Hand-over after the visit to the national postal operator

The operator is re-equipping its parcel hubs under a framework tender. Staff now lift parcels of up to 31.5 kg out of roll cages by hand. They want a floor-mounted six-axis industrial robot arm that can bring a gripper in at any angle. With our other orders this makes 300 arms a year.

What it must do:
- Carry 50 kg, gripper included, at a reach of 2,012 mm from the base's swing axis to the wrist centre. The load's centre lies up to 150 mm in front of the tool face and 100 mm off its axis.
- Run 16 hours a day, so it must hold that load at full stretch continuously.
- Swing at least 320 degrees about the base. Base, shoulder and elbow reach 115 deg/s, the wrist axes 190 deg/s.
- Repeat a position within 0.1 mm.
- Hold the load when power fails, and know its position when power returns.
- Meet ISO 10218-1. If the controls fail, a hard stop must halt the base swing with the loaded arm at full speed.

What it must fit:
- Existing floor plates: four M20 bolts, 410 x 390 mm apart. The fixed foot, without cable plugs, stays within 750 x 550 mm.
- Lifting gear in the halls: 650 kg at most.
- Their grippers: ISO 9409-1-80-6-M8.
- Their gripper hose pack, 48 mm across, which needs fixing points along the arm.
- A separate control cabinet on 400 V three-phase.

The halls are at 0 to 40 °C and full of cardboard dust. No grease may reach the parcels. The operator's own fitters do routine upkeep with the arm bolted down and plugged in.

On our side: assembly hall, machine shop, gear cutting, sheet metal, welding and paint, with outside foundries, forges, moulders, heat treaters, electronics houses and the usual drive and bearing suppliers.

# The design

J1 is the base swing, J2 the shoulder, J3 the elbow, J4 the forearm's roll, J5 the wrist's bend and J6 the flange's turn.

**What the stretched arm asks**

1. **Links.** J2 sits 150 mm ahead of J1, the lower arm is 870 long, and the wrist centre lies 972 ahead of and 200 above the elbow. Reach is 150 + 870 + √(972² + 200²) = 2,012 mm.

2. **Shoulder torque.** My mass estimate gives load 50 kg at 2.21 m, wrist 15 kg at 1.9 m, forearm 25 kg at 1.5 m, elbow 70 kg at 0.95 m and lower arm 115 kg at 0.37 m. The sum times 9.81 is about 2,800 N m. The same masses ask about 1,020 N m of J3. Sixteen hours a day means that the drives must hold this on rated torque, not on peak.

3. **Drives.** Every axis gets an AC servo motor with a spring-applied brake and a cycloidal reducer that has its own angular contact bearings. Those bearings carry the next link, so only J5 gets a further bearing, on the wrist's far side. Rated torque is motor torque x ratio x 0.85; the reducer caps J6.

| Axis | Ratio | Rated / peak, N m | Gravity asks | Speed, deg/s |
|---|---|---|---|---|
| J1 | 116.6 | 2,815 / 6,900 | none | 158 |
| J2 | 121 | 2,920 / 7,300 | 2,800 | 149 |
| J3 | 141 | 1,378 / 3,400 | 1,020 | 130 |
| J4 | 84.9 | 346 / 850 | 190 | 215 |
| J5 | 70 | 285 / 800 | 190 | 250 |
| J6 | 51 | 200 / 490 | 50 | 360 |

At these speeds the motors turn at about 2,900 to 3,100 rpm; they allow 4,000 (J1 to J3) and 5,000 (wrist).

**Keeping weight off the shoulder**

4. **No balancer.** A spring cylinder would relieve J2, but it is one more moving unit to maintain and it swings behind the arm. On the estimated masses the J2 drive would manage without, but with only 4% in hand the weighing must decide; if it comes out heavier, J2 needs the cylinder or a stronger drive.

5. **Wrist motors behind the elbow.** The alternative is to put the J5 and J6 motors at the wrist. Those 12 kg, moved 0.97 m outward, add 114 N m at the shoulder, which takes nearly all of its 120 N m margin. Their cables would also cross J4 and twist through ±360 degrees. With the motors at the elbow, no wire crosses J4. The price is coupled motion: J4 disturbs J5 and J6, and J5 disturbs J6, so the controller must correct for it.

6. **One-sided lower arm.** A fork would share the load between two bearings, but the forearm could not fold past it. One arm beside the middle plane leaves the forearm free, and leaves the far side for the J2 and J3 motors on their own axes. The reducers' bearings take the sideways moment.

7. **Materials.** Base, turret and lower arm are ductile iron, for stiffness. From the elbow on, the castings are A356 aluminium, because each kilogram at the wrist centre costs 18 N m at J2. The forearm is a tube of 98 over 80. Even J3's whole peak of 3,400 N m gives 3,400,000 / 51,400 mm³ = 66 MPa in it; sand-cast A356 yields at about 165 in the T6 temper, which the drawing must call for. Fatigue is still to be worked out.

**Cables through the turning base**

8. **Hollow J1.** A motor on the J1 axis would block the cables. It stands beside the axis instead, and its 21-tooth pinion drives a 79-tooth wheel round a steel tube. Twelve motor and encoder cables and an earth lead rise through a liner of 48 bore and twist between clamps below and above. Two loops in 35 mm conduit serve J2 and J3; between them the cables run inside the lower arm.

**Stopping a runaway swing**

9. **Lever and bending dog.** A fixed lug would cost the full turn. A lever on the base tips to either side under a pin that hangs from the turret, so the swing ends at ±184 degrees. The loaded arm, about 550 kg m² at 2.76 rad/s, carries 2.1 kJ. The 30 mm pin of tempered 42CrMo4 yields at about 47 kN, 190 mm from the axis: 9 kN m. While the turret turns 15 degrees further, the pin bends by 30 and absorbs 3.9 kN m x 0.52 rad = 2.0 kJ, before its steel hardens. The pin is renewed after an overrun.

**Two drives through one wrist**

10. **Concentric shafts.** A tube of 36 drives J5 through a bevel pair. A shaft of 18 inside it drives J6 through bevels and a spur train in the wrist's far cheek. The forearm outgrows its steel shafts by about 0.3 mm when 30 K warmer; wave springs take that up.

11. **Grease.** O-rings or liquid gasket close the still joints, and lip seals the turning ones. Sixteen plugs let every grease room be filled and vented from outside.

**Position after a power cut**

12. **Encoders.** Multi-turn absolute encoders keep count on two lithium cells, each behind its own diode, so one can be changed while the other holds. The board hangs on a four-screw hatch in the side of the base, with 200 mm of slack in its lead.

**Making it at 300 a year**

- Base, turret, lower arm, elbow, forearm, wrist body, side cover and motor stand: sand cast, mostly cored, with draft and 4 mm of stock on machined faces. This volume carries patterns but not dies for such large pieces.
- Reducer seats: one pilot centres each joint and one diamond pin clocks it. Both are held to a position of 0.1 mm, and 0.15 on the long lower arm.
- Gears: 20 in 16MnCr5, cut and case-hardened; spur flanks ground, bevels lapped in pairs.
- Gear case, J6 motor adapter and stop lever: milled. Tubes, pins, flange and bell mouth: turned.
- Brackets, guards and covers: laser-cut sheet of 3 or 5 mm, bent where needed.
- Bought: motors, reducers, bearings, seals, connectors, glands and clamps.

**Order of assembly**

1. Build the J1 reducer, cable tube, centre gear and turret as one unit. Lower it on to the base and screw it from below.
2. Fit the J2 reducer, lower arm and J2 motor, then the J1 motor on its stand.
3. On the bench, build forearm and wrist, join them to the elbow, and add the wrist motors.
4. Hang the elbow on the lower arm and fit the J3 motor.
5. Draw in the cables; fit guards, earth bar, connector plate and hatch.
6. Fill with grease, set the zeros with a gauge across each joint, and run in.

The base reducer's screws are reached only from under the deck, so changing that reducer means lifting the robot off its plate.

**Check against the brief**

- 50 kg at 2,012 mm, continuously: to be tested once the parts are weighed; the estimated masses put J2 at 96% of rated torque. This is the tightest point: the hose pack's weight isn't in the sum, and 12 kg of it 1 m out would use up the rest. Acceleration near full stretch draws on peak torque, so the controller must limit the duty there. The reducers' life at 16 hours a day isn't shown and must be reckoned from their makers' ratings.
- Load centre: met; J5 needs about 190 of 285 N m, J6 50 of 200.
- Swing and speeds: met; 360 degrees, slowest main axis 130 deg/s, slowest wrist axis 215. Lifting the load at full stretch at 115 deg/s is to be tested: it takes 2,800 N m x 2.0 rad/s / 0.85 = 6.6 kW from a motor rated at 4.4, and J3 likewise 2.4 from 1.8, so it can only be brief; the motors' overload curves must show for how long.
- Repeatability of 0.1 mm: to be tested.
- Holding without power: met; the J2 brake holds 43 x 121 = 5,200 N m and J3's 19 x 141 = 2,680, against 2,800 and 1,020; the wrist's hold at least 8 x 51 = 408, against 190 at most. The cells keep the encoders' count, but a year unpowered at 0.3 mA takes 2.6 Ah, so their capacity and changing interval must be set.
- Hard stop on J1: missed. Even with the drive cut, hardening and friction would have to add about 0.3 kJ to the pin's 2.0 to match the arm's 2.1 and about 0.2 in the motor's rotor. Missed by far if the motor pushes on at its peak: that adds 6.9 kN m x 0.26 rad = 1.8 kJ. A stop for failed controls can't lean on the cabinet to cut the drive, so before release the pin must be made thick enough for all 2.1 + 0.2 + 1.8 = 4.1 kJ and tested both with the drive cut and with the motor pushing. Its force then doubles, so its slot and seat, the lever and the lugs must grow with it; whether the arm's joints bear that force has to be worked out.
- ISO 10218-1: missed on the stops, and otherwise to be assessed. J2 and J3 have seats for stops but none fitted, and end at the controller's limits. Before release both need stops, fitted on every arm and tested with the loaded arm at full speed; what they must absorb has to be worked out, and their weight comes off J2's margin.
- Foot: met; 669 x 492 mm with the connector housings.
- Mass: met at an estimated 550 kg, to be weighed.
- Floor bolts: met; four 22 mm holes, 410 x 390 mm apart. Tool face: met; the flange's front is turned to the standard's 100 mm, since at 110 only grippers that centre in the 50 mm bore would fit. With the arm over a corner, J2's peak over the 566 mm diagonal puts about 13 kN on one M20 bolt. Class 8.8 bears 147; what the plates' anchorage bears must be asked of the operator.
- Hose pack: met; a 48 mm clamp on the turret, tie bases on two arm plates and two M8 bosses on the forearm.
- Heat, dust and grease: to be tested.
- Upkeep in place: met for grease and cells.
- Control cabinet: met on the arm's side, with 400 V motors and two connectors for it; the cabinet itself isn't part of this model.

The changes called for above aren't in the model yet: it still has the 30 mm pin, with the slot, seat, lever and lugs made for it, and it has no stops on J2 and J3.

design.py (build123d, millimetres) builds the pieces and their assembly, and ends with product, the parts list, where each made piece names the folder of its shop programs. Its other words: bodies: what moves as one, the first standing still; joins: how the copies of a body hold; joints: a tree, each at 0 in the pose drawn; stops: copies that meet at the end of a range; loops: pins that close a linkage; couples: gears, screws, belts and cables; followers: pushed along until they touch; cables: drawn only; order: each copy with the way it comes from, and how far; show: about six seconds of the product at work; stands: false if it is held, hung or bolted down; mounted: what a wall, door or bench holds; pushed: stays until it is moved on; yearly: how many are made in a year; spec: the ratings, loads, sizes and flows of such a product; drives: what moves each axis; tools: tool points with their payload; tolerances: datums, sizes and fits that matter, by piece. Part 1 of 5:

FILE: design.py
import functools
import math
from typing import NamedTuple

from build123d import *


# ---------------------------------------------------------------- shop standards

STOCK = 4  # machining stock on castings
DRAFT = 1.5
LEAD_IN = 0.8  # chamfer at the mouth of a seat
EDGE = 0.5  # chamfer on turned ends and shoulders
EDGE_BREAK = 0.3  # on the open edges of milled faces, which are drawn square
SLIP = 0.04  # off the diameter of a pilot or a shaft in its hub
PRESS = 0.02  # interference of an outer ring that turns with its gear
SLIDE = 0.02  # play of every other outer ring in its seat
CAST_FILLET = 3
REAMED = 0.25  # what the reamer takes off a dowel hole's diameter
PIN_LAND, PIN_WAIST = 0.2, 0.8  # of a diamond pin's diameter: the width of its two lands, and across its relieved sides
PIN_SHOULDER, PIN_ROOM = 1, 0.3  # the step from its head down to its shank, and the room over its head
TRUE_POSITION, ARM_POSITION = 0.1, 0.15  # the zones of a pilot and its pin hole; the lower arm is shifted on the mill between its two ends
END_PLAY = 0.05
BACKLASH = 0.03  # off each tooth's thickness
SHIM = 0.5  # behind one gear of each mitre pair, picked in steps of 0.05 to set the backlash
PRESSURE_ANGLE = 20
PITCH = {3: 0.5, 4: 0.7, 5: 0.8, 6: 1, 8: 1.25, 10: 1.5, 12: 1.75, 16: 2}
CLEARANCE = {3: 3.4, 4: 4.5, 5: 5.5, 6: 6.6, 8: 9, 10: 11, 12: 13.5, 16: 17.5}
HEAD = {3: 5.5, 4: 7, 5: 8.5, 6: 10, 8: 13, 10: 16, 12: 18, 16: 24}  # ISO 4762
COUNTERBORE = {4: 8, 5: 9.5, 6: 11, 8: 14.5, 10: 17.5, 12: 20, 16: 26}
HEX_KEY = {3: 2.5, 4: 3, 5: 4, 6: 5, 8: 6, 10: 8, 12: 10, 16: 14}
KEYS = {12: (4, 2.5, 1.8), 16: (5, 3, 2.3), 19: (6, 3.5, 2.8), 24: (8, 4, 3.3), 32: (6, 3.5, 2.8), 35: (10, 5, 3.3), 80: (8, 4, 3.3)}  # DIN 6885, by shaft: width, depth in shaft, depth in hub
BEARINGS = {"6001": (12, 28, 8), "6002": (15, 32, 9), "6804": (20, 32, 7), "6807": (35, 47, 7), "6809": (45, 58, 7), "6814": (70, 90, 10), "6909": (45, 68, 12), "6910": (50, 72, 12), "3202": (15, 35, 16)}
RACEWAY_DEPTH, RACEWAY_WIDTH = 0.8, 2.5
CIRCLIPS = {15: (14.3, 1, 1.1, 19.5), 32: (30.3, 1.5, 1.6, 38), 35: (33, 1.5, 1.6, 41), 50: (47, 2, 2.15, 57), -35: (37, 1.5, 1.6, 30)}  # DIN 471 by shaft and, negative, DIN 472 by bore: groove, thickness, groove width, free rim
# Wave springs by the bearing whose outer ring they push, with 1 to spare for the 0.3 by which the warm forearm outgrows its shafts: bore, strip, fitted and free height, newtons
WAVE_SPRINGS, SPRING_BITE = {"6002": (26.5, 0.4, 2, 3.1, 90), "6807": (40, 0.45, 2, 3.8, 130), "6814": (77, 0.8, 3, 5.3, 230)}, 0.2
CLINCH, CLINCH_SHANK, CLINCH_HIGH = {4: (5.4, 7.9), 5: (6.4, 8.7)}, 0.9, 2  # self-clinching nuts, thread: hole and body
CORD, CORD_GROOVE, CORD_DEPTH = 2, 2.8, 1.55  # O-rings and their grooves
PLUG_THREAD = 10  # grease plugs
PLUG_SPOT_D, PLUG_SUNK = 18, 2  # the spot face under their collars, and its depth in a flat cast face
GAUGE_HOLE = (6, 8)  # for mastering: diameter and depth
CAP_WIDTH = 7  # sealing caps
ORANGE, BLACK = "#f25a1e paint", "#1b1b1b paint"
CENTRE = ((0, 0),)
ON, UNDER = (Align.CENTER, Align.CENTER, Align.MIN), (Align.CENTER, Align.CENTER, Align.MAX)


def tap_drill(d):
    return round(d - PITCH[d] + 0.01, 1)


def tight_seat(number):
    """N7, for a bearing's outer ring."""
    return BEARINGS[number][1] - PRESS


def sliding_seat(number):
    """G7, for an outer ring that goes in by hand."""
    return BEARINGS[number][1] + SLIDE


def spring_room(number):
    return WAVE_SPRINGS[number][2]


def tight_journal(number):
    """k5, for a bearing's inner ring."""
    return BEARINGS[number][0] + PRESS / 2


def polar(r, angle, x=0, y=0):
    return x + r * math.cos(math.radians(angle)), y + r * math.sin(math.radians(angle))


def circle(d, count, first=0, x=0, y=0):
    """Evenly spaced places on a pitch circle."""
    return tuple(polar(d / 2, first + k * 360 / count, x, y) for k in range(count))


def corners(x, y):
    return (x, y), (-x, y), (-x, -y), (x, -y)


def rectangle(x0, x1, y0, y1):
    return (x0, y0), (x1, y0), (x1, y1), (x0, y1)


def flipped(plane):
    return Plane(plane.origin, plane.x_dir, -plane.z_dir)


def steps(z, *lands, edge=EDGE, inside=False):
    """The profile of a shaft or bore from z upward, one (diameter, z at its end) a land, with its outer corners chamfered."""
    way, points = -1 if inside else 1, []
    for k, (d, end) in enumerate(lands):
        for at, other, inward in ((z, k - 1, 1), (end, k + 1, -1)):
            rise = (d - lands[other][0]) * way / 2 if 0 <= other < len(lands) else math.inf
            c = 0 if rise <= 0.2 else rise if rise < edge + 0.1 else edge
            points += [(d - 2 * c * way, at), (d, at + c * inward)][::inward] if c else [(d, at)]
        z = end
    return [p for p, q in zip(points, [None, *points]) if p != q]


def bore(z, *lands, edge=EDGE):
    return steps(z, *lands, edge=edge, inside=True)


class Cut(NamedTuple):
    """Machined features on a plane whose normal points out of the metal.
    face: a disc d across, flat: the outline at with corner radius d, both depth above the plane.
    seat, sink, hole, tap, dowel, ring, and blind and reamed, which end in the drill's point: depth below it. inner: what is open before."""
    kind: str
    plane: Plane
    d: float
    depth: float
    at: tuple = CENTRE
    inner: float = 0
    through: bool = False

    @property
    def drilled(self):
        return self.depth + (0 if self.through else 3 * PITCH[self.d] if self.kind == "tap" else self.kind == "dowel")

    def places(self, rise=0):
        return [self.plane.location * Pos(x, y, rise) for x, y in self.at]


class Bolts(NamedTuple):
    """Screws in the product's frame: their tapped holes open on the plane, and their heads bear grip above it."""
    plane: Plane
    at: tuple
    d: int
    length: int
    grip: float
    sunk: float = 0
    head: str = "ISO4762"

    def seen_from(self, place, rise=0):
        return Plane(place.inverse() * self.plane.location).offset(rise)

    def tapped(self, place=Location(), through=0):
        depth = through or math.ceil(self.length - self.grip + 1.5 * PITCH[self.d] + 0.5)
        return Cut("tap", self.seen_from(place), self.d, depth, self.at, through=bool(through))

    def clear(self, place=Location()):
        return Cut("hole", self.seen_from(place, self.grip + self.sunk), CLEARANCE[self.d], self.grip + self.sunk, self.at, through=True)

    def sink(self, place=Location()):
        return Cut("sink", self.seen_from(place, self.grip + self.sunk), COUNTERBORE[self.d], self.sunk, self.at)

    def holes(self, place=Location()):
        return (self.clear(place), self.sink(place)) if self.sunk else (self.clear(place),)

    def clinched(self, sheet, place=Location()):
        """The holes for the clinch nuts in a sheet of that thickness."""
        return Cut("hole", self.seen_from(place), CLINCH[self.d][0], sheet, self.at, through=True)

    def nuts(self, sheet):
        return [self.plane.location * Pos(x, y, -sheet) * DOWN.location for x, y in self.at]

    def places(self):
        return [self.plane.location * Pos(x, y, self.grip) for x, y in self.at]


class Pins(NamedTuple):
    """A diamond pin across a joint face in the product's frame. Its shank is pressed into the piece behind the plane up to the shoulder; its head, d across, slides into a blind hole of the mate, which traps it.
    The pilot centres the joint and the pin only clocks it: its lands are set across the radius, and its relieved sides take up the scatter of its distance from the pilot."""
    plane: Plane
    at: tuple
    d: int

    @property
    def shank(self):
        return self.d - 2 * PIN_SHOULDER

    def seat(self, place=Location()):
        return Cut("dowel", Plane(place.inverse() * self.plane.location), self.shank, self.d + 1, self.at)

    def mate(self, place=Location()):
        seat = self.seat(place)
        return Cut("hole", flipped(seat.plane), self.d, self.d + PIN_ROOM, tuple((x, -y) for x, y in self.at))

    def places(self):
        return [place * Rot(0, 0, math.degrees(math.atan2(y, x))) for place, (x, y) in zip(self.seat().places(-self.d), self.at)]


class Clamp(NamedTuple):
    """A rubber-lined clamp that closes on its bundle of cables, which runs along its z. Its tab points to -x, and bears on the face toward +y. conduit: the seat for one in either mouth."""
    bore: int
    length: int
    conduit: int = 0

    @property
    def radius(self):
        return max(self.bore, self.conduit) / 2 + CLAMP_WALL

    @property
    def tab(self):
        return self.radius + 9

    def bolt(self, place, length):
        return Bolts(Plane(place * Pos(-self.tab, self.radius, 0) * NEAR.location), CENTRE, 5, length, CLAMP_TAB, head="ISO7380")


def on(place, z=0, down=False):
    """The plane across a frame's axis at z."""
    plane = Plane(place * Pos(0, 0, z))
    return flipped(plane) if down else plane


def radial(place, d, z, angle):
    """The plane that touches a cylinder about a frame's axis."""
    return Plane(place * Rot(0, 0, angle) * Pos(d / 2, 0, z) * AHEAD.location)


def gauge_hole(place, d, z, angle):
    """One of the two holes across a joint that take the two pins of a mastering gauge when the axis stands at zero."""
    return Cut("blind", radial(place, d + 2, z, angle), *GAUGE_HOLE)


def spot_face(plug, depth):
    return Cut("sink", plug.plane.offset(depth), PLUG_SPOT_D, depth, plug.at)


class Wall(NamedTuple):
    """A flat of a sheet piece: its outline (anticlockwise), holes (x, y, d), and bends (edge number, angle, next wall).
    The next wall starts on its own x axis, at the end of that edge."""
    points: tuple
    holes: tuple = ()
    bends: tuple = ()


class Sheet(NamedTuple):
    plane: Plane
    thick: float
    wall: Wall

    @property
    def radius(self):
        return self.thick


class Plug(NamedTuple):
    """A round plug with an angled outlet."""
    thread: int
    pitch: float
    body: int
    reach: int

    @property
    def rise(self):
        return self.body / 2 + 8


class Motor(NamedTuple):
    name: str
    grams: int
    size: int
    body: int
    length: int
    cap: int
    flange: int
    pilot: float
    bolt_circle: int
    bolt: int
    shaft: int
    shaft_length: int
    key_length: int
    end_screw: int
    pad: int
    o_ring: int
    plug: Plug

    @property
    def sockets(self):
        return (1, self.plug), (-1, ENCODER_PLUG)

    @property
    def socket_spacing(self):
        return (self.plug.body + ENCODER_PLUG.body) / 2 + 7

    @property
    def socket_z(self):
        return -(self.body + self.length) / 2

    @property
    def drum(self):
        """Of the rotor: diameter, from, to."""
        return self.size // 2, -0.6 * self.body, -self.flange - 8

    @property
    def brake(self):
        return 0.62 * self.size, 10 - self.body, -0.6 * self.body - 6

    @property
    def encoder(self):
        return self.cap - 24, 4 - self.length, self.socket_z + 8

    @property
    def key(self):
        return self.shaft, KEY_START, KEY_START + self.key_length

    @property
    def end_tap(self):
        return Cut("tap", Plane.XY.offset(self.shaft_length), self.end_screw, 3 * self.end_screw + 4)

    def socket(self, side):
        """The frame of the power (1) or encoder (-1) socket; its y points away from the shaft's end."""
        return Pos(side * self.socket_spacing / 2, self.pad, self.socket_z) * FAR.location

    def bolts(self, place, length, spacer=0):
        return Bolts(on(place, spacer, down=True), circle(self.bolt_circle, 4, 45), self.bolt, length, self.flange + spacer)


class Gear(NamedTuple):
    module: float
    teeth: int
    face: float

    @property
    def radius(self):
        return self.module * self.teeth / 2

    @property
    def tip(self):
        return self.module * (self.teeth + 2)

    @property
    def cone(self):
        """Of a mitre gear: from the apex to the large end."""
        return self.radius * math.sqrt(2)

    def corner(self, rise, small=False):
        """Of a mitre gear with its apex at the origin: (diameter, z) at rise modules above the pitch cone."""
        share, h = 1 - small * self.face / self.cone, rise * self.module / math.sqrt(2)
        return round(2 * share * (self.radius + h), 2), round(share * (h - self.radius), 2)


def meshed(place, gear, other_place, other, mitre=False):
    """other_place, turned about its axis until a gap of its gear faces a tooth of the first."""
    a, b = Plane(place), Plane(other_place)
    towards = (-b.z_dir, -a.z_dir) if mitre else (b.origin - a.origin, a.origin - b.origin)
    first, second = (math.degrees(math.atan2(way.dot(p.y_dir), way.dot(p.x_dir))) for way, p in zip(towards, (a, b)))
    sense = math.copysign(1, a.z_dir.cross(towards[0]).dot(b.z_dir.cross(towards[1])))
    return other_place * Rot(0, 0, (second + (180 - sense * first * gear.teeth) / other.teeth) % (360 / other.teeth))


# ---------------------------------------------------------------- skeleton

SHOULDER_X, SHOULDER_Z = 150, 585
LOWER_ARM = 870
ELBOW_RISE = 200
FOREARM = 972
FLANGE_REACH = 200
LEAN = 28.5

SHOULDER = Pos(SHOULDER_X, 0, SHOULDER_Z)
ARM = SHOULDER * Rot(0, -LEAN, 0)
ELBOW = ARM * Pos(0, 0, LOWER_ARM)
WRIST = ELBOW * Pos(FOREARM, 0, ELBOW_RISE)
NEAR = Plane.XZ  # looks to -y, the lower arm's side
FAR = flipped(NEAR)
AHEAD = Plane.YZ  # looks along the forearm
BEHIND = flipped(AHEAD)
DOWN = flipped(Plane.XY)

# ---------------------------------------------------------------- servo motors, their sizes

MAIN_PLUG, POWER_PLUG, ENCODER_PLUG = Plug(40, 1.5, 46, 60), Plug(23, 1, 28, 44), Plug(17, 1, 22, 38)  # the first is sized for the peak current of axes 1 and 2, and stands further out for it
BIG_MOTOR = Motor("AC servo motor 4.4 kW 400 V 28.4 N m, 4000 rpm at most, shaft oil seal, 24 V brake 43 N m, absolute encoder", 23500, 176, 178, 232, 116, 18, 114.3, 200, 12, 35, 79, 50, 8, 80, 118, MAIN_PLUG)
MID_MOTOR = Motor("AC servo motor 1.8 kW 400 V 11.5 N m, 4000 rpm at most, shaft oil seal, 24 V brake 19 N m, absolute encoder", 11000, 130, 150, 200, 104, 12, 110, 145, 8, 24, 58, 32, 5, 60, 115, POWER_PLUG)
WRIST_MOTOR = Motor("AC servo motor 1.5 kW 400 V 4.8 N m, 5000 rpm at most, shaft oil seal, 24 V brake 8 N m, absolute encoder", 6000, 110, 106, 156, 84, 12, 95, 130, 8, 19, 55, 36, 6, 48, 100, POWER_PLUG)
MOTOR_PILOT, MOTOR_COLLAR, KEY_START = 3.5, 8, 12
SLEEVE_START = MOTOR_COLLAR + 0.5  # a blind gear bears on the shaft's end, and clears its collar
SOCKET_LENGTH = 10

# ---------------------------------------------------------------- fittings of the harness, their sizes

CLAMP_WALL, CLAMP_TAB = 5.5, 3
CONDUIT_D, CONDUIT_SEAT = 35, 12  # round the loops of axes 2 and 3, and how far its ends are held
TRUNK_CLAMP, RISER_CLAMP, MOTOR_CLAMP, CONDUIT_CLAMP = Clamp(40, 40), Clamp(28, 44, CONDUIT_D), Clamp(22, 24), Clamp(48, 40)
# Flanged glands grip the cables and the end of their conduit; a spigot with a bell mouth leads the cables through the wall
GLAND_D, GLAND_FLANGE_D, GLAND_FLANGE, GLAND_CIRCLE, GLAND_HIGH = 46, 98, 5, 84, 40
GLAND_SPIGOT_D, GLAND_SPIGOT, GLAND_MOUTH_D = 56, 18, 44
GLAND_BEND, GLAND_RISE, GLAND_NOSE = 46, 38, 18  # of the angled one: radius, height of its outlet, and the straight end
GLAND_OUTLET = Pos(0, GLAND_BEND + GLAND_NOSE, GLAND_RISE) * FAR.location
EARTH_BAR, EARTH_BAR_WAYS, EARTH_BAR_PITCH, EARTH_WAY_D = (88, 12, 9), 10, 6.5, 4.6  # length, width and height first
TERMINAL = (5.3, 10, 1, 20)  # ring terminal M5: hole, ring, thickness, reach of its barrel
TOOTHED_WASHER = (5.3, 10, 0.6)  # DIN 6798 A, as pressed flat

# ---------------------------------------------------------------- base

FOOT_HALF, FOOT_WAIST, FOOT_THICK = 246, 220, 28
FOOT_LOBE, FOOT_BAY, FOOT_CORNER = 115, 82, 203
DRUM_D, DRUM_TOP_D, DECK_Z, DRUM_WALL = 408, 394, 200, 15
DRUM_BANDS = (60, 176)  # the drum is coned between these heights
DECK_THICK = 26
RIB_WIDTH, RIB_REACH, RIB_TOP, RIB_SLOPE = 30, 231, 190, 14
BOX_BACK, BOX_FRONT, BOX_HALF, BOX_TOP, BOX_CHAMFER = -387, -224, 125, 210, 22
BOX_WALL, BOX_SIDE_WALL = 12, 17
THROAT_HALF, THROAT_TOP = 103, 168
WINDOW, WINDOW_CORNER = (-92, 92, 38, 178), 14  # in the back of the box: y, y, z, z
STOP_X, STOP_LUG_Y, STOP_LUG_LENGTH, STOP_LUG_WIDTH, STOP_LUG_TOP = -268, 88, 40, 36, 240
STOP_PAD_Z = 216
BOX_FACE = Plane((BOX_BACK, 0, 0), (0, 1, 0), (-1, 0, 0))
J1_PILOT_D, J1_PILOT_DEPTH, DECK_HOLE_D = 230, 6, 104
J1_OUTPUT_Z = DECK_Z - J1_PILOT_DEPTH
J1_CARRIER_BOLTS = Bolts(DOWN.offset(-J1_OUTPUT_Z), circle(170, 12, 15), 16, 40, 18, 2)
J1_DOWEL = Pins(Plane.XY.offset(J1_OUTPUT_Z), ((102, 0),), 10)
PANEL_THICK, PANEL_HALF, PANEL_LOW, PANEL_HIGH, PANEL_CORNER = 3, 114, 20, 196, 6
GASKET_THICK, SPACER = 6, (6.4, 10, 4)  # closed-cell EPDM, squeezed by a third down to the spacers
PANEL = BOX_FACE.offset(SPACER[2])
PANEL_BOLTS = Bolts(BOX_FACE, tuple((y, -z) for y in (-104, 104) for z in (30, 108, 186)), 6, 16, PANEL_THICK + SPACER[2], head="ISO7380")
EARTH_BOLT = Bolts(BOX_FACE, ((60, -10),), 6, 10, 0)  # for the cell's bonding lead
BOX_ROOM_FRONT = BOX_FRONT - BOX_WALL - 6
# The earth bar lies on the box's near wall, on toothed washers that earth the base, and faces the hatch
HATCH_X, EARTH_BAR_Z = -311, 156
EARTH_WALL = Plane((HATCH_X, BOX_SIDE_WALL - BOX_HALF, EARTH_BAR_Z), FAR.x_dir, FAR.z_dir)
EARTH_BAR_PLACE = EARTH_WALL.offset(TOOTHED_WASHER[2]).location
EARTH_BAR_BOLTS = Bolts(EARTH_WALL, tuple((way * (EARTH_BAR[0] / 2 - 6), 0) for way in (-1, 1)), 5, 16, TOOTHED_WASHER[2] + EARTH_BAR[2])
EARTH_WAYS_X = [(k - (EARTH_BAR_WAYS - 1) / 2) * EARTH_BAR_PITCH for k in range(EARTH_BAR_WAYS)]
PANEL_BOND_AT = (-6, -165)  # a clinch nut on the connector plate's inner face earths it
PANEL_BOND_BOLT = Bolts(on(PANEL.location * Pos(*PANEL_BOND_AT), -CLINCH_HIGH, down=True), CENTRE, 5, 6, TOOTHED_WASHER[2] + TERMINAL[2])
# The hatch in the box's far side carries the battery board, and comes away with it on the slack of its lead
HATCH_HALF, HATCH_SIDE, HATCH_WINDOW = 60, 129, (-46, 46, 46, 170)
HATCH_FACE = Plane((HATCH_X, HATCH_SIDE, 0), FAR.x_dir, FAR.z_dir)
HATCH = HATCH_FACE.offset(SPACER[2])
HATCH_BOLTS = PANEL_BOLTS._replace(plane=HATCH_FACE, at=tuple((x, -z) for x in (10 - HATCH_HALF, HATCH_HALF - 10) for z in (PANEL_LOW + 10, PANEL_HIGH - 10)))
HANGER_Z, HANGER_D = 126, 26  # a boss under the deck
BASE_CLAMP = Plane((-172, 0, HANGER_Z - TRUNK_CLAMP.radius), (0, 1, 0), (1, 0, 0)).location
BASE_CLAMP_BOLT = TRUNK_CLAMP.bolt(BASE_CLAMP, 12)
CONNECTOR_AT, CONNECTOR_LENGTHS = ((36, -108), (-44, -95)), (130, 103)  # upright Han 24 B and 16 B bulkhead housings, by their screws
CONNECTOR_SCREWS_WIDE, CONNECTOR_HOLE, CONNECTOR_WIDTH = 32, (-18, 35), 43  # the cut-out's length is counted from the screws'
CONNECTOR_BOLTS = Bolts(PANEL.offset(PANEL_THICK), tuple((x + u, y + v) for (x, y), length in zip(CONNECTOR_AT, CONNECTOR_LENGTHS) for u, v in corners(CONNECTOR_SCREWS_WIDE / 2, length / 2)), 4, 10, 4)
BOARD_SIZE, BOARD_HOLES, BOARD_THICK, STANDOFF, STANDOFF_D = (54, 110), corners(23, 51), 1.6, 10, 4.2
BOARD_AT, BATTERY_PLUG, CELL_AT = (0, -108), (0, 46), (10, 12)
HOLDER_HOLES = tuple((way * CELL_AT[0] + x, CELL_AT[1] - y) for way in (1, -1) for x, y in ((6, 2.75), (-6, 49.25)))  # Keystone 2460
BOARD = on(HATCH.location * Pos(*BOARD_AT, 0), -STANDOFF + PANEL_THICK, down=True).location
BOARD_BOLTS = Bolts(on(BOARD), BOARD_HOLES, 3, 6, BOARD_THICK)
PANEL_JIG = (CONNECTOR_BOLTS.clinched(PANEL_THICK, PANEL.location), Cut("hole", Plane.XY.offset(PANEL_THICK), CLINCH[PANEL_BOND_BOLT.d][0], PANEL_THICK, (PANEL_BOND_AT,), through=True))
HATCH_JIG = Cut("hole", Plane.XY.offset(PANEL_THICK), STANDOFF_D, PANEL_THICK, tuple((BOARD_AT[0] + x, BOARD_AT[1] + y) for x, y in BOARD_HOLES), through=True)
# The stop of axis 1 is a lever. The turret's dog carries it over against one lug or the other, and so meets a firm stop 4 degrees past either end of the range
STOP_PIVOT_X, STOP_SWING, STOP_FACE_Y, STOP_PLAY = -320, 18, 74, 0.1
STOP_PIVOT = Pos(STOP_PIVOT_X, 0, STOP_PAD_Z)
STOP_HUB_D, STOP_THICK, STOP_WING_X, STOP_WING_R = 54, 28, 80, 12
STOP_WING_Y = (STOP_FACE_Y - STOP_WING_R - STOP_WING_X * math.sin(math.radians(STOP_SWING))) / math.cos(math.radians(STOP_SWING))
STOP_NOSE, STOP_NOSE_HIGH = [(108, 0, 13), (130, 0, 13)], 49
STOP_OUTLINE = [(0, 0, STOP_HUB_D / 2), (STOP_WING_X, -STOP_WING_Y, STOP_WING_R), STOP_NOSE[1], (STOP_WING_X, STOP_WING_Y, STOP_WING_R)]
STOP_PIN_D, STOP_PIN_SUNK, STOP_HEAD_D, STOP_HEAD_TOP, STOP_BOSS_Z = 30, 34, 42, 35, 160
STOP_ROOF_BACK, STOP_ROOF_Z = -296, 180  # the box's roof is thicker under the lugs, which take 100 kN
STOP_BORE = Cut("seat", Plane.XY.offset(STOP_THICK), STOP_PIN_D, STOP_THICK, through=True)
STOP_BOLT = Bolts(on(STOP_PIVOT, -STOP_PIN_SUNK), CENTRE, 10, 75, STOP_PIN_SUNK + STOP_HEAD_TOP - 11, 11)
BASE_GAUGE = gauge_hole(Location(), DRUM_TOP_D + 1, DECK_Z - 12, 90)
BASE_JIG = (Cut("hole", Plane.XY.offset(DECK_Z + STOCK), 9, DECK_THICK + STOCK, circle(300, 8, 22.5), through=True),  # tooling holes, which also drain the gap under the reducer
            Cut("tap", Plane.XY.offset(FOOT_THICK), 10, FOOT_THICK + STOCK, corners(132, 222), through=True),  # for jacking screws, and for holding the base on the mill
            PANEL_BOLTS.tapped(), HATCH_BOLTS.tapped(), EARTH_BOLT.tapped(), EARTH_BAR_BOLTS.tapped(), BASE_CLAMP_BOLT.tapped())
BASE_CUTS = dict(
    sole=Cut("flat", DOWN, 0, STOCK, rectangle(BOX_BACK - 10, FOOT_HALF + 10, -FOOT_HALF - 10, FOOT_HALF + 10)),
    deck=Cut("face", Plane.XY.offset(DECK_Z), DRUM_TOP_D + 4, STOCK, inner=DECK_HOLE_D - 10),
    pilot=Cut("seat", Plane.XY.offset(DECK_Z), J1_PILOT_D, J1_PILOT_DEPTH, inner=DECK_HOLE_D - 10),
    carrier_holes=J1_CARRIER_BOLTS.clear(), carrier_sinks=J1_CARRIER_BOLTS.sink(), dowel=J1_DOWEL.seat(),
    floor_holes=Cut("hole", Plane.XY.offset(FOOT_THICK), 22, FOOT_THICK, corners(205, 195), through=True),  # for M20 floor bolts
    floor_sinks=Cut("sink", Plane.XY.offset(FOOT_THICK), 40, 1.5, corners(205, 195)),
    stop_pad=Cut("flat", Plane.XY.offset(STOP_PAD_Z), 10, STOCK, rectangle(STOP_PIVOT_X - 44, BOX_FRONT - 6, -62, 62)),
    **{f"{side}_lug": Cut("flat", Plane.XY.offset(STOP_PAD_Z), 10, STOP_LUG_TOP - STOP_PAD_Z + 2, rectangle(STOP_X - 36, STOP_X + 36, *sorted((45 * way, STOP_FACE_Y * way)))) for side, way in (("near", -1), ("far", 1))},
    stop_seat=Cut("seat", on(STOP_PIVOT), STOP_PIN_D, STOP_PIN_SUNK), stop_tap=STOP_BOLT.tapped(through=STOP_PAD_Z - STOP_PIN_SUNK - STOP_BOSS_Z))

# ---------------------------------------------------------------- axis 1 and the turret

NECK_D, NECK_Z, TURRET_Z = 340, 203, 264  # the neck is the reducer's case
J1_CASE_BORE, J1_SPIGOT_D, J1_SPIGOT_Z, J1_CARRIER_TOP, J1_PINS = 270, 284, 274, 262, 36
J1_CRANK, CENTRE_SMALL, CENTRE_LARGE, J1_PINION = Gear(2, 40, 12), Gear(2, 48, 13), Gear(2.5, 79, 20), Gear(2.5, 21, 22)
J1_CRANK_Z, CENTRE_LARGE_Z = 265, 294
CENTRE_BOTTOM, CENTRE_TOP, CENTRE_BORE = 252, 326, 63
CENTRE_SEAT_D, CENTRE_PRESS, CENTRE_HUB_D, CENTRE_HUB_Z = 80, 0.04, 100, 282  # the large wheel is pressed and keyed on the small one
CENTRE_WHEEL_TOP = CENTRE_LARGE_Z + CENTRE_LARGE.face
J1_CRANKS = [meshed(Location(), CENTRE_SMALL, Pos(*at, J1_CRANK_Z), J1_CRANK) for at in circle(2 * (J1_CRANK.radius + CENTRE_SMALL.radius), 3, 60)]
J1_MOTOR_ANGLE, J1_MOTOR_TURN, J1_MOTOR_Z = 122, 107, 465
J1_MOTOR_AT = polar(CENTRE_LARGE.radius + J1_PINION.radius, J1_MOTOR_ANGLE)
J1_MOTOR = Pos(*J1_MOTOR_AT, J1_MOTOR_Z) * Rot(0, 0, J1_MOTOR_TURN + 180) * Rot(180, 0, 0)
J1_ROTOR = meshed(Location(), CENTRE_LARGE, J1_MOTOR, J1_PINION)
J1_CASE_BOLTS = Bolts(DOWN.offset(-TURRET_Z), circle(312, 16, 11.25 - J1_MOTOR_ANGLE), 10, 65, TURRET_Z - NECK_Z - 11, 11)
J1_CASE_DOWEL = Pins(J1_CASE_BOLTS.plane, (polar(156, 180 - J1_MOTOR_ANGLE),), 10)
J1_DRAIN = Cut("tap", radial(Location(), NECK_D - 3, NECK_Z + 12, J1_MOTOR_ANGLE - 22.5), PLUG_THREAD, (NECK_D - J1_CASE_BORE) / 2, through=True)  # grease goes in here, under the discs, and leaves at the dome
TUBE_D, TUBE_BORE, TUBE_TOP, TUBE_FLANGE_D, TUBE_FLANGE = 60, 52, 400, 96, 6
LINER_BORE, LINER_PRESS, LINER_BOTTOM, LINER_TOP = 48, 0.2, J1_OUTPUT_Z - TUBE_FLANGE - 4, TUBE_TOP + 2
TUBE_BOLTS = Bolts(DOWN.offset(-J1_OUTPUT_Z), circle(82, 4, 45), 5, 14, TUBE_FLANGE)
DISC_D, DISC_Z, DISC_TOP, CONE_D, PLATFORM_TOP = 432, 268, 296, 378, 326
PAD_REACH, PAD_OFFSET, PAD_WIDTH, PAD_RIB = 222, 102, 40, 184
EAR_ANGLE, EAR_REACH, EAR_WIDTH, EAR_TOP = 146, 258, 56, 316
HUMP_D, HUMP_EDGE = 404, -58
DOME_D, DOME_TOP, DOME_WALL = 280, 385, 15
COLLAR_D, COLLAR_TOP, COLLAR_PRESS = 82, 410, 0.06  # of steel like the cable tube, so that it keeps its grip when warm
MOUTH_D, MOUTH_SEAT_D, MOUTH_PRESS = 66, 70, 0.2  # the cables bend over a bell mouth of acetal, which lies inside the collar and so tightens when warm
V_RING = (70, 82, 9)  # under the collar: seat, outside, fitted height
V_LAND_D, V_LAND_Z = 84, DOME_TOP + 2  # the faced, bare land on the dome for its lip
# The dog is a pin of tempered steel that is made to bend, and is renewed after an overrun. Once the lever lies on its lug, the pin yields at 3.9 kN m (47 kN at its tip),
# and takes up 2.0 kJ by bending 30 degrees into its slot, in 15 degrees of the turret. The stretched, loaded arm at full speed carries 2.1 kJ, and its motor adds to that
DOG_X, DOG_D, DOG_PLAY, DOG_TIP, DOG_ROOT, DOG_TOP = 190, 30, 0.1, 250, 348, 394
DOG_SLOT, DOG_STEPS = 32, ((17, 288), (12.5, 318), (6.5, DOG_ROOT))  # the slot's width, and for each step the degrees to either side and its roof
DOG_SCREW_Z, DOG_GROOVE_D, DOG_GROOVE_WIDTH = 378, 26, 10
CHEEK_D, CHEEK_BACK, CHEEK_SIDE = 428, 142, 44  # the column's rounded front, round the dog
CHEEK = ((-40, DISC_TOP - 6), (68, DISC_TOP - 6), (68, 330), (CHEEK_SIDE, 350), (CHEEK_SIDE, 404), (-40, 404))  # y, z
DOG_SCREW = Bolts(Plane((DOG_X, CHEEK_SIDE, DOG_SCREW_Z), FAR.x_dir, FAR.z_dir), CENTRE, 8, 30, DOG_GROOVE_D / 2 + 30 - CHEEK_SIDE, head="ISO4026")  # bears in the dog's groove
STAND_Z, STAND_BOSS_D, STAND_FIN, STAND_FIN_REACH, STAND_SPIGOT_D, STAND_BORE, STAND_TOP_D = 388, 106, 30, 115, 84, 76, 140
BRACKET_BOSS = (-138, -60, -78, -2)
HOUSING_D, HOUSING_FACE, J2_BOSS_D, J2_FACE, J2_MOTOR_FACE, J2_ROOM_D, J2_WALL = 340, 88, 304, 120, 30, 236, 32
LUG = (146, 224, 794, 50, 36)  # on the shoulder: x, x, top, and its faces toward the viewer
LUG_HOLE = (165, 780, 12)
# z; x at the back and in front; y of the far side
COLUMN = ((292, 48, 198, 56), (340, 48, 214, 32), (400, 48, 232, -6), (450, 48, 264, -28), (505, 48, 294, -34))
BUTTRESS = ((200, 298), (214, 298), (252, 318), (254, 332), (216, 392), (186, 366), (156, 360), (196, 314))
BUTTRESS_SIDES = (94, 36)  # its faces toward the viewer
J1_TOP_BEARING_Z = CENTRE_TOP - BEARINGS["6814"][2]
J1_SPRING_TOP = CENTRE_TOP + spring_room("6814")
J1_SEAL_Z, J1_SEAL = J1_SPRING_TOP + 4, (60, 80, 8)
PINION_SLEEVE_D, PINION_CORE_D, J1_PINION_BEARING = 49, 56, 115  # the last from the motor's flange
J1_PINION_END = J1_MOTOR_Z - CENTRE_LARGE_Z + 1
J1_MOTOR_BOLTS = BIG_MOTOR.bolts(J1_MOTOR, 120, J1_MOTOR_Z - STAND_Z)
J1_END_BOLT = Bolts(on(J1_ROTOR, BIG_MOTOR.shaft_length), CENTRE, 8, 100, J1_PINION_END - 9 - BIG_MOTOR.shaft_length, 9)

# ---------------------------------------------------------------- axis 2: z runs toward the viewer from the middle plane

J2 = SHOULDER * NEAR.location
J2_ARM = ARM * NEAR.location
J2_CASE = ((246, 84), (290, J2_FACE), (250, 142), (0, 161))  # diameter and where it starts: spigot, flange, body, end
J2_CARRIER = (224, 88, 172, 56, 40)  # diameter, from, to, bore, and its mouth toward the arm
J2_SUN, J2_CRANK, J2_GEAR_Z, J2_PINS = Gear(1.25, 21, 14), Gear(1.25, 63, 12), 129, 40
J2_MOTOR = J2 * Pos(0, 0, J2_MOTOR_FACE) * Rot(0, 0, -64)
J2_ROTOR = J2_ARM * Pos(0, 0, J2_MOTOR_FACE)
J2_CRANKS = [meshed(J2_ROTOR, J2_SUN, J2_ARM * Pos(*at, J2_GEAR_Z), J2_CRANK) for at in circle(2 * (J2_SUN.radius + J2_CRANK.radius), 3, 30)]
J2_SUN_END = J2_GEAR_Z + J2_SUN.face - 1 - J2_MOTOR_FACE
J2_CASE_BOLTS = Bolts(on(J2, J2_FACE), circle(270, 16, 11.25), 10, 40, 22)
J2_ARM_BOLTS = Bolts(on(J2_ARM, J2_CARRIER[2]), tuple(polar(r, group + step * (k - (n - 1) / 2)) for group in (90, 210, 330) for r, n, step in ((92, 7, 12.5), (71, 5, 15.5)) for k in range(n)), 10, 40, 22, 11)
J2_MOTOR_BOLTS = BIG_MOTOR.bolts(J2_MOTOR, 35)
J2_END_BOLT = Bolts(on(J2_ROTOR, BIG_MOTOR.shaft_length), CENTRE, 8, 45, J2_SUN_END - BIG_MOTOR.shaft_length)
J2_DOWEL, J2_CASE_DOWEL = Pins(on(J2_ARM, J2_CARRIER[2], down=True), ((0, 96),), 10), Pins(J2_CASE_BOLTS.plane, ((0, 135),), 10)
J2_GREASE = Cut("tap", on(J2_MOTOR, PLUG_SUNK, down=True), PLUG_THREAD, J2_WALL - PLUG_SUNK, ((0, 106), (0, -106)), through=True)
J1_GREASE = Cut("tap", Plane.XY.offset(DOME_TOP - PLUG_SUNK), PLUG_THREAD, DOME_WALL - PLUG_SUNK, ((-55, -92),), through=True)

BRACKET_THICK = 5
BRACKET_BOLTS = Bolts(Plane.XY.offset(DOME_TOP), ((-116, -22), (-116, -54)), 8, 20, 2 * BRACKET_THICK)
OUTRIGGER = Sheet(Plane.XY.offset(DOME_TOP), BRACKET_THICK, Wall(
    ((-170, -258), (-122, -258), (-122, -232), (-92, -110), (-92, -6), (-142, -6), (-170, -150)), tuple((x, y, 9) for x, y in BRACKET_BOLTS.at),
    ((0, 90, Wall(((0, 0), (48, 0), (48, 11), (85, 11), (85, 38), (71, 38), (71, 76), (47, 76), (47, 41), (35, 41), (25, 72), (-5, 90), (-31, 54), (-41, 26), (0, 11)), ((7, 70, 6),))),)))
UPRIGHT_Y = -72
HARNESS_BRACKET = Sheet(Plane.XY.offset(DOME_TOP + BRACKET_THICK), BRACKET_THICK, Wall(
    rectangle(-148, -84, UPRIGHT_Y, -6), tuple((x, y, 9) for x, y in BRACKET_BOLTS.at),
    ((0, 90, Wall(((0, 0), (64, 0), (64, 36), (73, 36), (73, 62), (64, 62), (64, 176), (-44, 176), (-44, 76), (0, 76)), ((40, 158, 5), (14, 158, 5), (52, 106, 6)))),)))
TURRET_CLAMP = Pos(-42, UPRIGHT_Y - 2 * BRACKET_THICK - RISER_CLAMP.radius, 514) * Rot(0, -33, 0)
TURRET_CLAMP_BOLT = RISER_CLAMP.bolt(TURRET_CLAMP, 8)
OUTRIGGER_CLAMP = Pos(-118, OUTRIGGER.wall.points[0][1] - BRACKET_THICK + CONDUIT_CLAMP.radius, 442) * Rot(0, -28, 0) * Rot(180, 0, 0)  # for the user's conduit
OUTRIGGER_CLAMP_BOLT = CONDUIT_CLAMP.bolt(OUTRIGGER_CLAMP, 8)
J2_CLAMP_Y = -14  # the face of a boss on the shoulder
# behind the bracket for the cables of axis 1, and on that boss for those of axis 2
MOTOR_CLAMPS = [Pos(x, face + MOTOR_CLAMP.radius, z) * Rot(0, lean, 0) * Rot(0, 0, 180) for x, face, z, lean in ((-104, UPRIGHT_Y - BRACKET_THICK, 510, -58), (187, J2_CLAMP_Y, 462, 95))]
J1_CLAMP_BOLT, J2_CLAMP_BOLT = MOTOR_CLAMP.bolt(MOTOR_CLAMPS[0], 8), MOTOR_CLAMP.bolt(MOTOR_CLAMPS[1], 12)
TURRET_GAUGES = (gauge_hole(Location(), DISC_D, (DISC_Z + DISC_TOP) / 2, 90), gauge_hole(J2, J2_BOSS_D, J2_FACE - 15, 180))

UNDERSIDE = DOWN.offset(-TURRET_Z)
STAND_SEAL = Cut("ring", Plane.XY.offset(STAND_Z), 90, CORD_DEPTH, (J1_MOTOR_AT,))
TURRET_JIG = (Cut("hole", Plane.XY.offset(DISC_TOP), 9, DISC_TOP - DISC_Z, tuple(polar(202, angle) for angle in (45, 80, 200, 255, 285, 318)), through=True),  # tooling holes
              BRACKET_BOLTS.tapped(), J2_CLAMP_BOLT.tapped(),
              Cut("hole", NEAR.offset(LUG[3]), LUG_HOLE[2], LUG[3] - LUG[4], (LUG_HOLE[:2],), through=True))
# on the near and on the far side: the faces of the two pads for the lifting brackets, and their screws
TURRET_PADS = [(*(Cut("flat", side, 2, STOCK + 2, rectangle(x - PAD_WIDTH / 2 - 12, x + PAD_WIDTH / 2 + 12, DISC_Z - 12, PLATFORM_TOP + 12)) for x in (-PAD_OFFSET, PAD_OFFSET)),
                Cut("tap", side, 10, 16, tuple((x, z) for x in (-PAD_OFFSET, PAD_OFFSET) for z in (281, 314))))
               for side in (Plane(Rot(0, 0, turned) * NEAR.location).offset(PAD_REACH) for turned in (0, 180))]
TURRET_CUTS = dict(
    ring=Cut("face", UNDERSIDE, NECK_D + 14, STOCK, inner=260),
    spigot=Cut("seat", UNDERSIDE, J1_SPIGOT_D, 17, inner=J1_SPIGOT_D - 16),
    bearing=Cut("seat", DOWN.offset(-J1_TOP_BEARING_Z), sliding_seat("6814"), J1_SPRING_TOP - J1_TOP_BEARING_Z, inner=66),
    shoulder=Cut("seat", DOWN.offset(-J1_SPRING_TOP), 83, 2, inner=66),
    seal=Cut("seat", DOWN.offset(-J1_SPRING_TOP - 2), J1_SEAL[1], J1_SEAL[2] + 2, inner=66),
    case_taps=J1_CASE_BOLTS.tapped(), case_dowel=J1_CASE_DOWEL.seat(),
    v_land=Cut("face", Plane.XY.offset(V_LAND_Z), V_LAND_D + 2, STOCK, inner=66),
    dog_seat=Cut("sink", DOWN.offset(-DOG_ROOT), DOG_D, DOG_TOP - DOG_ROOT, ((DOG_X, 0),)), dog_tap=DOG_SCREW.tapped(through=CHEEK_SIDE - DOG_GROOVE_D / 2),
    stand_face=Cut("flat", on(J1_MOTOR, J1_MOTOR_Z - STAND_Z, down=True), 10, STOCK, rectangle(-92, 92, -92, 92)),
    stand_pilot=Cut("seat", Plane.XY.offset(STAND_Z), STAND_SPIGOT_D, 7, (J1_MOTOR_AT,), PINION_CORE_D),
    pinion_bearing=Cut("seat", Plane.XY.offset(STAND_Z - 7), sliding_seat("6910"), 45, (J1_MOTOR_AT,), PINION_CORE_D),
    pinion_room=Cut("seat", Plane.XY.offset(STAND_Z - 52), 64, 49, (J1_MOTOR_AT,), PINION_CORE_D),
    stand_seal=STAND_SEAL, stand_taps=J1_MOTOR_BOLTS.tapped(),
    j2_face=Cut("face", on(J2, J2_FACE), J2_BOSS_D + 4, STOCK, inner=J2_ROOM_D - 4),
    j2_seat=Cut("seat", on(J2, J2_FACE), J2_CASE[0][0], J2_FACE - J2_CASE[0][1] + 2, inner=J2_ROOM_D - 4),
    j2_taps=J2_CASE_BOLTS.tapped(), j2_dowel=J2_CASE_DOWEL.seat(),
    motor_face=Cut("flat", on(J2_MOTOR, down=True), 10, STOCK, rectangle(-97, 97, -97, 97)),
    motor_pilot=Cut("seat", on(J2_MOTOR, down=True), BIG_MOTOR.pilot, MOTOR_PILOT + 1.5, inner=86),
    motor_taps=J2_MOTOR_BOLTS.tapped(),
    j1_plug_face=spot_face(J1_GREASE, PLUG_SUNK), j1_plug=J1_GREASE, j2_plug_faces=spot_face(J2_GREASE, PLUG_SUNK), j2_plugs=J2_GREASE)

# ---------------------------------------------------------------- lower arm and axis 3

J3 = ELBOW * NEAR.location
J3_FACE, J3_HOUSING_D, J3_ROOM_D, J3_WALL = 105, 230, 164, 25
J3_CASE = ((172, 78), (206, J3_FACE), (176, 123), (0, 144))
J3_CARRIER = (160, 80, 155, 44, 30)
J3_SUN, J3_CRANK, J3_GEAR_Z, J3_PINS = Gear(1, 18, 14), Gear(1, 63, 12), 105, 40
J3_MOTOR = J3 * Rot(0, 0, 90)
J3_CRANKS = [meshed(J3, J3_SUN, J3 * Pos(*at, J3_GEAR_Z), J3_CRANK) for at in circle(2 * (J3_SUN.radius + J3_CRANK.radius), 3, 90)]
J3_SUN_END = J3_GEAR_Z + J3_SUN.face - 1
J3_CASE_BOLTS = Bolts(on(J3, J3_FACE), circle(191, 16, 11.25), 8, 35, 18)
J3_ARM_BOLTS = Bolts(on(J3, J3_CARRIER[2]), tuple(polar(r, group + step * (k - (n - 1) / 2)) for group in (30, 150, 270) for r, n, step in ((69, 6, 15.5), (51, 4, 19)) for k in range(n)), 8, 35, 21, 9)
J3_MOTOR_BOLTS = MID_MOTOR.bolts(J3_MOTOR, 25)
J3_END_BOLT = Bolts(on(J3, MID_MOTOR.shaft_length), CENTRE, 5, 70, J3_SUN_END - MID_MOTOR.shaft_length)
J3_DOWEL, J3_CASE_DOWEL = Pins(on(J3, J3_CARRIER[2], down=True), ((0, -69),), 10), Pins(J3_CASE_BOLTS.plane, ((0, 95.5),), 8)

ARM_WALL, ARM_CHAMFER, ARM_BACK_CHAMFER = 13, 19, 16
# z; half width of the face, at its chamfers and at the far side; how far face and back lie from the middle plane
BEAM = ((30, 100, 124, 150, 221, 141), (120, 76, 100, 134, 262, 141), (210, 72, 94, 109, 264, 141), (300, 72, 92, 97, 264, 142), (380, 72, 94, 95, 272, 158), (460, 73, 97, 97, 288, 180),
        (560, 73, 98, 98, 290, 185), (650, 73, 98, 98, 290, 182), (730, 78, 103, 103, 288, 156), (790, 86, 112, 111, 286, 126), (850, 90, 116, 114, 286, 120))
HOLLOW_FROM, HOLLOW_TO = 150, 738
HUB_D, HUB_BACK, HUB_SHOULDER, RIM_D, RIM_TOP, DISH_D, DISH_FLOOR = 316, 138, 180, 258, 222, 228, 205
RIM_BOSSES, RIM_BOSS_D, RIM_BOSS_RISE = ((123, 0), (-123, 0), (33, -119), (-33, -119)), 23, 3
TOP_HUB_D, TOP_HUB_BACK, TOP_FLAT_D, TOP_FACE = 238, 113, 198, 185
SLOPE = ((747, 288), (845, TOP_FACE))  # from the beam's face down to the top disc
NOTCH_HALF, NOTCH_Z = 72, 777
# The lugs and blocks on the lower arm are seats for stops, which axes 2 and 3 still lack and need on every arm before release; as drawn, the controller alone ends the travel of axes 2 to 6
ARM_LUGS, ARM_LUG_REACH, ARM_LUG_SIDES = ((197, 235), (687, 725)), -146, (186, 212)
ARM_BLOCKS = ((116, 739, 785, 113, 160), (90, 690, 720, 142, 180))  # reach, z, z, and the faces toward the viewer
# In the far side, a cored window and a spot face for each gland: x, z, and how far that face lies from the middle plane; the lower gland's outlet leans back
ARM_WINDOWS, ARM_WINDOW_D, GLAND_LEAN, GLAND_SPOT = ((45, 205, 144), (30, 565, 188)), 66, 5, 4
GLANDS = [ARM * Pos(x, -far, z) * Rot(0, 180 - lean, 0) * FAR.location for (x, z, far), lean in zip(ARM_WINDOWS, (GLAND_LEAN, 0))]
GLAND_BOLTS = [Bolts(on(place), circle(GLAND_CIRCLE, 4, 45), 5, 16, GLAND_FLANGE) for place in GLANDS]
ARM_BOND_BOLT = Bolts(on(ARM * Pos(ARM_WINDOWS[0][0], -243, ARM_WINDOWS[0][1]) * FAR.location), CENTRE, 5, 8, PANEL_BOND_BOLT.grip)  # earths the arm, on a boss across from the lower window
SCOOP = ((134, -204, 52), (102, -212, 262), 17)  # along each flank above the hub: its ends and its radius
SCOOP_BACKING = 12  # the core gives way behind each scoop, so that the flank keeps its wall
PLATE_THICK, PLATE_HALF = 3, 87
UPPER_PLATE_Z, UPPER_PLATE_SEAT, LOWER_PLATE_Z, LOWER_PLATE_SEAT = 540, 288, 283, 262
UPPER_PLATE_BOLTS = Bolts(on(J2_ARM, UPPER_PLATE_SEAT), ((-50, UPPER_PLATE_Z), (50, UPPER_PLATE_Z)), 6, 16, PLATE_THICK, head="ISO7380")
LOWER_PLATE_BOLTS = Bolts(on(J2_ARM, LOWER_PLATE_SEAT), ((-50, LOWER_PLATE_Z), (50, LOWER_PLATE_Z)), 6, 16, PLATE_THICK, head="ISO7380")


def strip(length, *bend, holes=()):
    """A wall as wide as the plates on the lower arm, with a bend at its far edge."""
    return Wall(rectangle(0, 2 * PLATE_HALF, 0, length), holes, ((2, *bend),) if bend else ())


PLATE_WEB, PLATE_ANGLE, PLATE_LIP = 20, 60, 12
PLATE_RISE = PLATE_WEB * math.sin(math.radians(PLATE_ANGLE)) + 3 * PLATE_THICK * (1 - math.cos(math.radians(PLATE_ANGLE)))

UPPER_PLATE = Sheet(NEAR.offset(UPPER_PLATE_SEAT), PLATE_THICK, Wall(
    rectangle(-PLATE_HALF, PLATE_HALF, UPPER_PLATE_Z - 11, UPPER_PLATE_Z + 11), tuple((x, z, 6.6) for x, z in UPPER_PLATE_BOLTS.at),
    ((0, PLATE_ANGLE, strip(PLATE_WEB, -PLATE_ANGLE, strip(68, -90, strip(PLATE_LIP)))), (2, PLATE_ANGLE, strip(PLATE_WEB, -PLATE_ANGLE, strip(56, -90, strip(PLATE_LIP)))))))
LOWER_PLATE = Sheet(NEAR.offset(LOWER_PLATE_SEAT), PLATE_THICK, Wall(
    rectangle(-PLATE_HALF, PLATE_HALF, LOWER_PLATE_Z - 15, LOWER_PLATE_Z + 15), tuple((x, z, 6.6) for x, z in LOWER_PLATE_BOLTS.at),
    ((0, PLATE_ANGLE, strip(PLATE_WEB, -PLATE_ANGLE, strip(142, -90, strip(PLATE_LIP), holes=((PLATE_HALF - 62, 120, 6), (PLATE_HALF + 62, 120, 6))))),)))
UPPER_TIE_BOLT = Bolts(on(J2_ARM, UPPER_PLATE_SEAT + PLATE_RISE + PLATE_THICK), ((0, 464),), 4, 8, 2, head="ISO7380")
LOWER_TIE_BOLT = Bolts(on(J2_ARM, LOWER_PLATE_SEAT + PLATE_RISE + PLATE_THICK), ((0, 196),), 4, 8, 2, head="ISO7380")

ARM_GREASE = (Cut("tap", NEAR.offset(DISH_FLOOR - 3), PLUG_THREAD, DISH_FLOOR - 3 - J2_CARRIER[2], ((0, -63),), through=True),
              Cut("tap", NEAR.offset(TOP_FACE - 3), PLUG_THREAD, TOP_FACE - 3 - J3_CARRIER[2], ((0, LOWER_ARM + 45),), through=True))
ARM_TOOLING = Cut("hole", FAR.offset(-130), 9, 170, ((-50, -170), (-50, -245), (-50, -625), (50, -625)), through=True)
ARM_GAUGES = (gauge_hole(NEAR.location, HUB_D, HUB_SHOULDER - 11, 180), gauge_hole(Pos(0, 0, LOWER_ARM) * NEAR.location, TOP_HUB_D, TOP_FACE - 34, 180))
ARM_CUTS = dict(
    j2_pilot=Cut("seat", FAR.offset(-J2_CARRIER[2] + 6), J2_CARRIER[0], 6, inner=0),
    j3_pilot=Cut("seat", FAR.offset(-J3_CARRIER[2] + 6), J3_CARRIER[0], 6, ((0, -LOWER_ARM),), inner=0),
    j2_holes=J2_ARM_BOLTS.clear(ARM), j2_sinks=J2_ARM_BOLTS.sink(ARM), j3_holes=J3_ARM_BOLTS.clear(ARM), j3_sinks=J3_ARM_BOLTS.sink(ARM),
    j2_dowel=J2_DOWEL.seat(ARM), j3_dowel=J3_DOWEL.seat(ARM),
    j2_plug=Cut("sink", NEAR.offset(DISH_FLOOR), 24, 3, ARM_GREASE[0].at), j3_plug=Cut("sink", NEAR.offset(TOP_FACE), 24, 3, ARM_GREASE[1].at),
    **{f"j{axis}_gland": Cut("sink", bolts.seen_from(ARM, GLAND_SPOT), GLAND_FLANGE_D + 4, GLAND_SPOT, inner=ARM_WINDOW_D - 4) for axis, bolts in zip((2, 3), GLAND_BOLTS)},
    **{f"j{axis}_gland_taps": bolts.tapped(ARM, through=ARM_WALL + 2) for axis, bolts in zip((2, 3), GLAND_BOLTS)},
    upper_seat=Cut("flat", NEAR.offset(UPPER_PLATE_SEAT), 10, STOCK, rectangle(-100, 100, UPPER_PLATE_Z - 18, UPPER_PLATE_Z + 18)),
    lower_seat=Cut("flat", NEAR.offset(LOWER_PLATE_SEAT), 10, STOCK + 2, rectangle(-100, 100, LOWER_PLATE_Z - 22, LOWER_PLATE_Z + 20)))
ARM_TAPS = (UPPER_PLATE_BOLTS.tapped(ARM, through=ARM_WALL), LOWER_PLATE_BOLTS.tapped(ARM, through=ARM_WALL), ARM_BOND_BOLT.tapped(ARM))

# ---------------------------------------------------------------- elbow and axis 4: z runs along the forearm from axis 3

J4 = ELBOW * Pos(0, 0, ELBOW_RISE) * AHEAD.location
J4_AXIS = Plane(Pos(0, 0, ELBOW_RISE) * AHEAD.location)  # in the elbow's own frame
MOTOR_WALL_X, MOTOR_WALL_END, ADAPTER_LENGTH, ADAPTER_SIZE, ADAPTER_CORNER, GEAR_WAY_D = 105, 130, 45, 116, 12, 78
GEARBOX_D, GEARBOX_END, NOSE_D, NOSE_START, J4_FACE = 244, 214, 206, 240, 280
GEARBOX_WALL = 14
MOTOR_BLOCK = ((0, 134), (-62, 116), (-142, 58), (-142, -58), (-62, -112), (0, -126), (129, -106), (129, 10), (101, 131))
MOTOR_BLOCK_END = 166
ROLL_PINION, ROLL_WHEEL, ROLL_X = Gear(2, 23, 18), Gear(2, 61, 16), 180
BEND_PINION, BEND_WHEEL, BEND_X = Gear(2, 28, 18), Gear(2, 56, 16), 156
BEND_BAY_D, BEND_BAY_END, BEND_BAY_WALL = BEND_PINION.tip + 8, BEND_X + 28, 7  # the cored bay for this pinion, over which the gearbox swells on its far side
TWIST_PINION, TWIST_WHEEL, TWIST_X = Gear(2, 33, 16), Gear(2, 51, 14), 132
J4_RATIO, J5_RATIO, J6_RATIO = 32, 35, 33  # of the reducers alone
MOTOR_CIRCLE = ROLL_PINION.radius + ROLL_WHEEL.radius
J4_MOTOR_AT, J5_MOTOR_AT, J6_MOTOR_AT = (polar(MOTOR_CIRCLE, angle) for angle in (60, -35, 180))
J4_MOTOR = J4 * Pos(*J4_MOTOR_AT, MOTOR_WALL_X)
J5_MOTOR = J4 * Pos(*J5_MOTOR_AT, MOTOR_WALL_X)
J6_MOTOR = J4 * Pos(*J6_MOTOR_AT, MOTOR_WALL_X - ADAPTER_LENGTH)
J4_ROTOR, J5_ROTOR, J6_ROTOR = meshed(J4, ROLL_WHEEL, J4_MOTOR, ROLL_PINION), meshed(J4, BEND_WHEEL, J5_MOTOR, BEND_PINION), meshed(J4, TWIST_WHEEL, J6_MOTOR, TWIST_PINION)
ROLL_PINION_END = ROLL_X + ROLL_PINION.face - 1 - MOTOR_WALL_X
BEND_PINION_END = BEND_X + BEND_PINION.face - 1 - MOTOR_WALL_X
TWIST_PINION_END = TWIST_X + TWIST_PINION.face - 1 - MOTOR_WALL_X + ADAPTER_LENGTH
WRIST_SLEEVE_D, LARGE_WASHER, SMALL_WASHER = 32, (6.4, 25, 3), (4.3, 16, 2)
J4_MOTOR_BOLTS, J5_MOTOR_BOLTS, J6_MOTOR_BOLTS = WRIST_MOTOR.bolts(J4_MOTOR, 25), WRIST_MOTOR.bolts(J5_MOTOR, 25), WRIST_MOTOR.bolts(J6_MOTOR, 70, ADAPTER_LENGTH)
J4_END_BOLT, J5_END_BOLT, J6_END_BOLT = (Bolts(on(rotor, WRIST_MOTOR.shaft_length), CENTRE, 6, length, end + LARGE_WASHER[2] - WRIST_MOTOR.shaft_length)
                                         for rotor, end, length in ((J4_ROTOR, ROLL_PINION_END, 50), (J5_ROTOR, BEND_PINION_END, 25), (J6_ROTOR, TWIST_PINION_END, 50)))
J4_CASE = ((160, 252), (196, J4_FACE), (0, 315))
J4_OUTPUT, J4_INPUT = (128, 254, 324), (76, 246, 320, 50)  # diameter, from, to, bore
J4_CASE_BOLTS = Bolts(on(J4, J4_FACE), circle(180, 16, 11.25), 6, 40, 28, 7)
J4_OUTPUT_BOLTS = Bolts(on(J4, J4_OUTPUT[2], down=True), circle(106, 8, 22.5), 8, 80, 61, 9)
J4_CASE_DOWEL, J4_DOWEL = Pins(J4_CASE_BOLTS.plane, ((0, 90),), 8), Pins(J4_OUTPUT_BOLTS.plane, ((-53, 0),), 8)
ROLL_WHEEL_BOLTS = Bolts(on(J4, J4_INPUT[1], down=True), circle(63, 6, 30), 5, 70, J4_INPUT[1] - ROLL_X - 6, 6)
DRIVE_TUBE_D, DRIVE_TUBE_BORE, DRIVE_TUBE_START, TUBE_SEAT_D, BEND_HUB = 36, 22, 150, 32, (154, 174)
TUBE_PRESS_D = TUBE_SEAT_D + 0.03  # in the bevel gear, well behind its bearing
SEAL_TRACK = (DRIVE_TUBE_D - 0.1, J4_OUTPUT[2] - 8, J4_OUTPUT[2] + 16)  # hardened and ground for the forearm's seal: diameter, from, to
SHAFT_D, SHAFT_SEAT_D, SHAFT_START, SHAFT_BEARING_X, TWIST_HUB = 18, 16, 112.5, 115, (124, 147)
WEB = ((30, 106), (104, 136), (204, 128), (196, 104), (108, -38), (30, -38))
WEB_SIDE, SHROUD_SIDE = 48, 96
SHROUD = ((74, 88), (110, 88), (110, 112), (200, 112), (192, 96), (112, -40), (96, -56), (104, -78), (90, -88), (24, -90), (24, -76), (74, -76))
WEB_POCKET = ((112, 84), (126, 22), (168, 84))
WEB_LUG, NOSE_BOSS = ((160, 68), (120, -8), (167, -8), (167, 68)), (197, 64, 26)  # on the web's front; under the gearbox: x, z of its end, diameter
SHROUD_POCKET = ((90, 74), (90, -40), (168, 84), (122, 84))
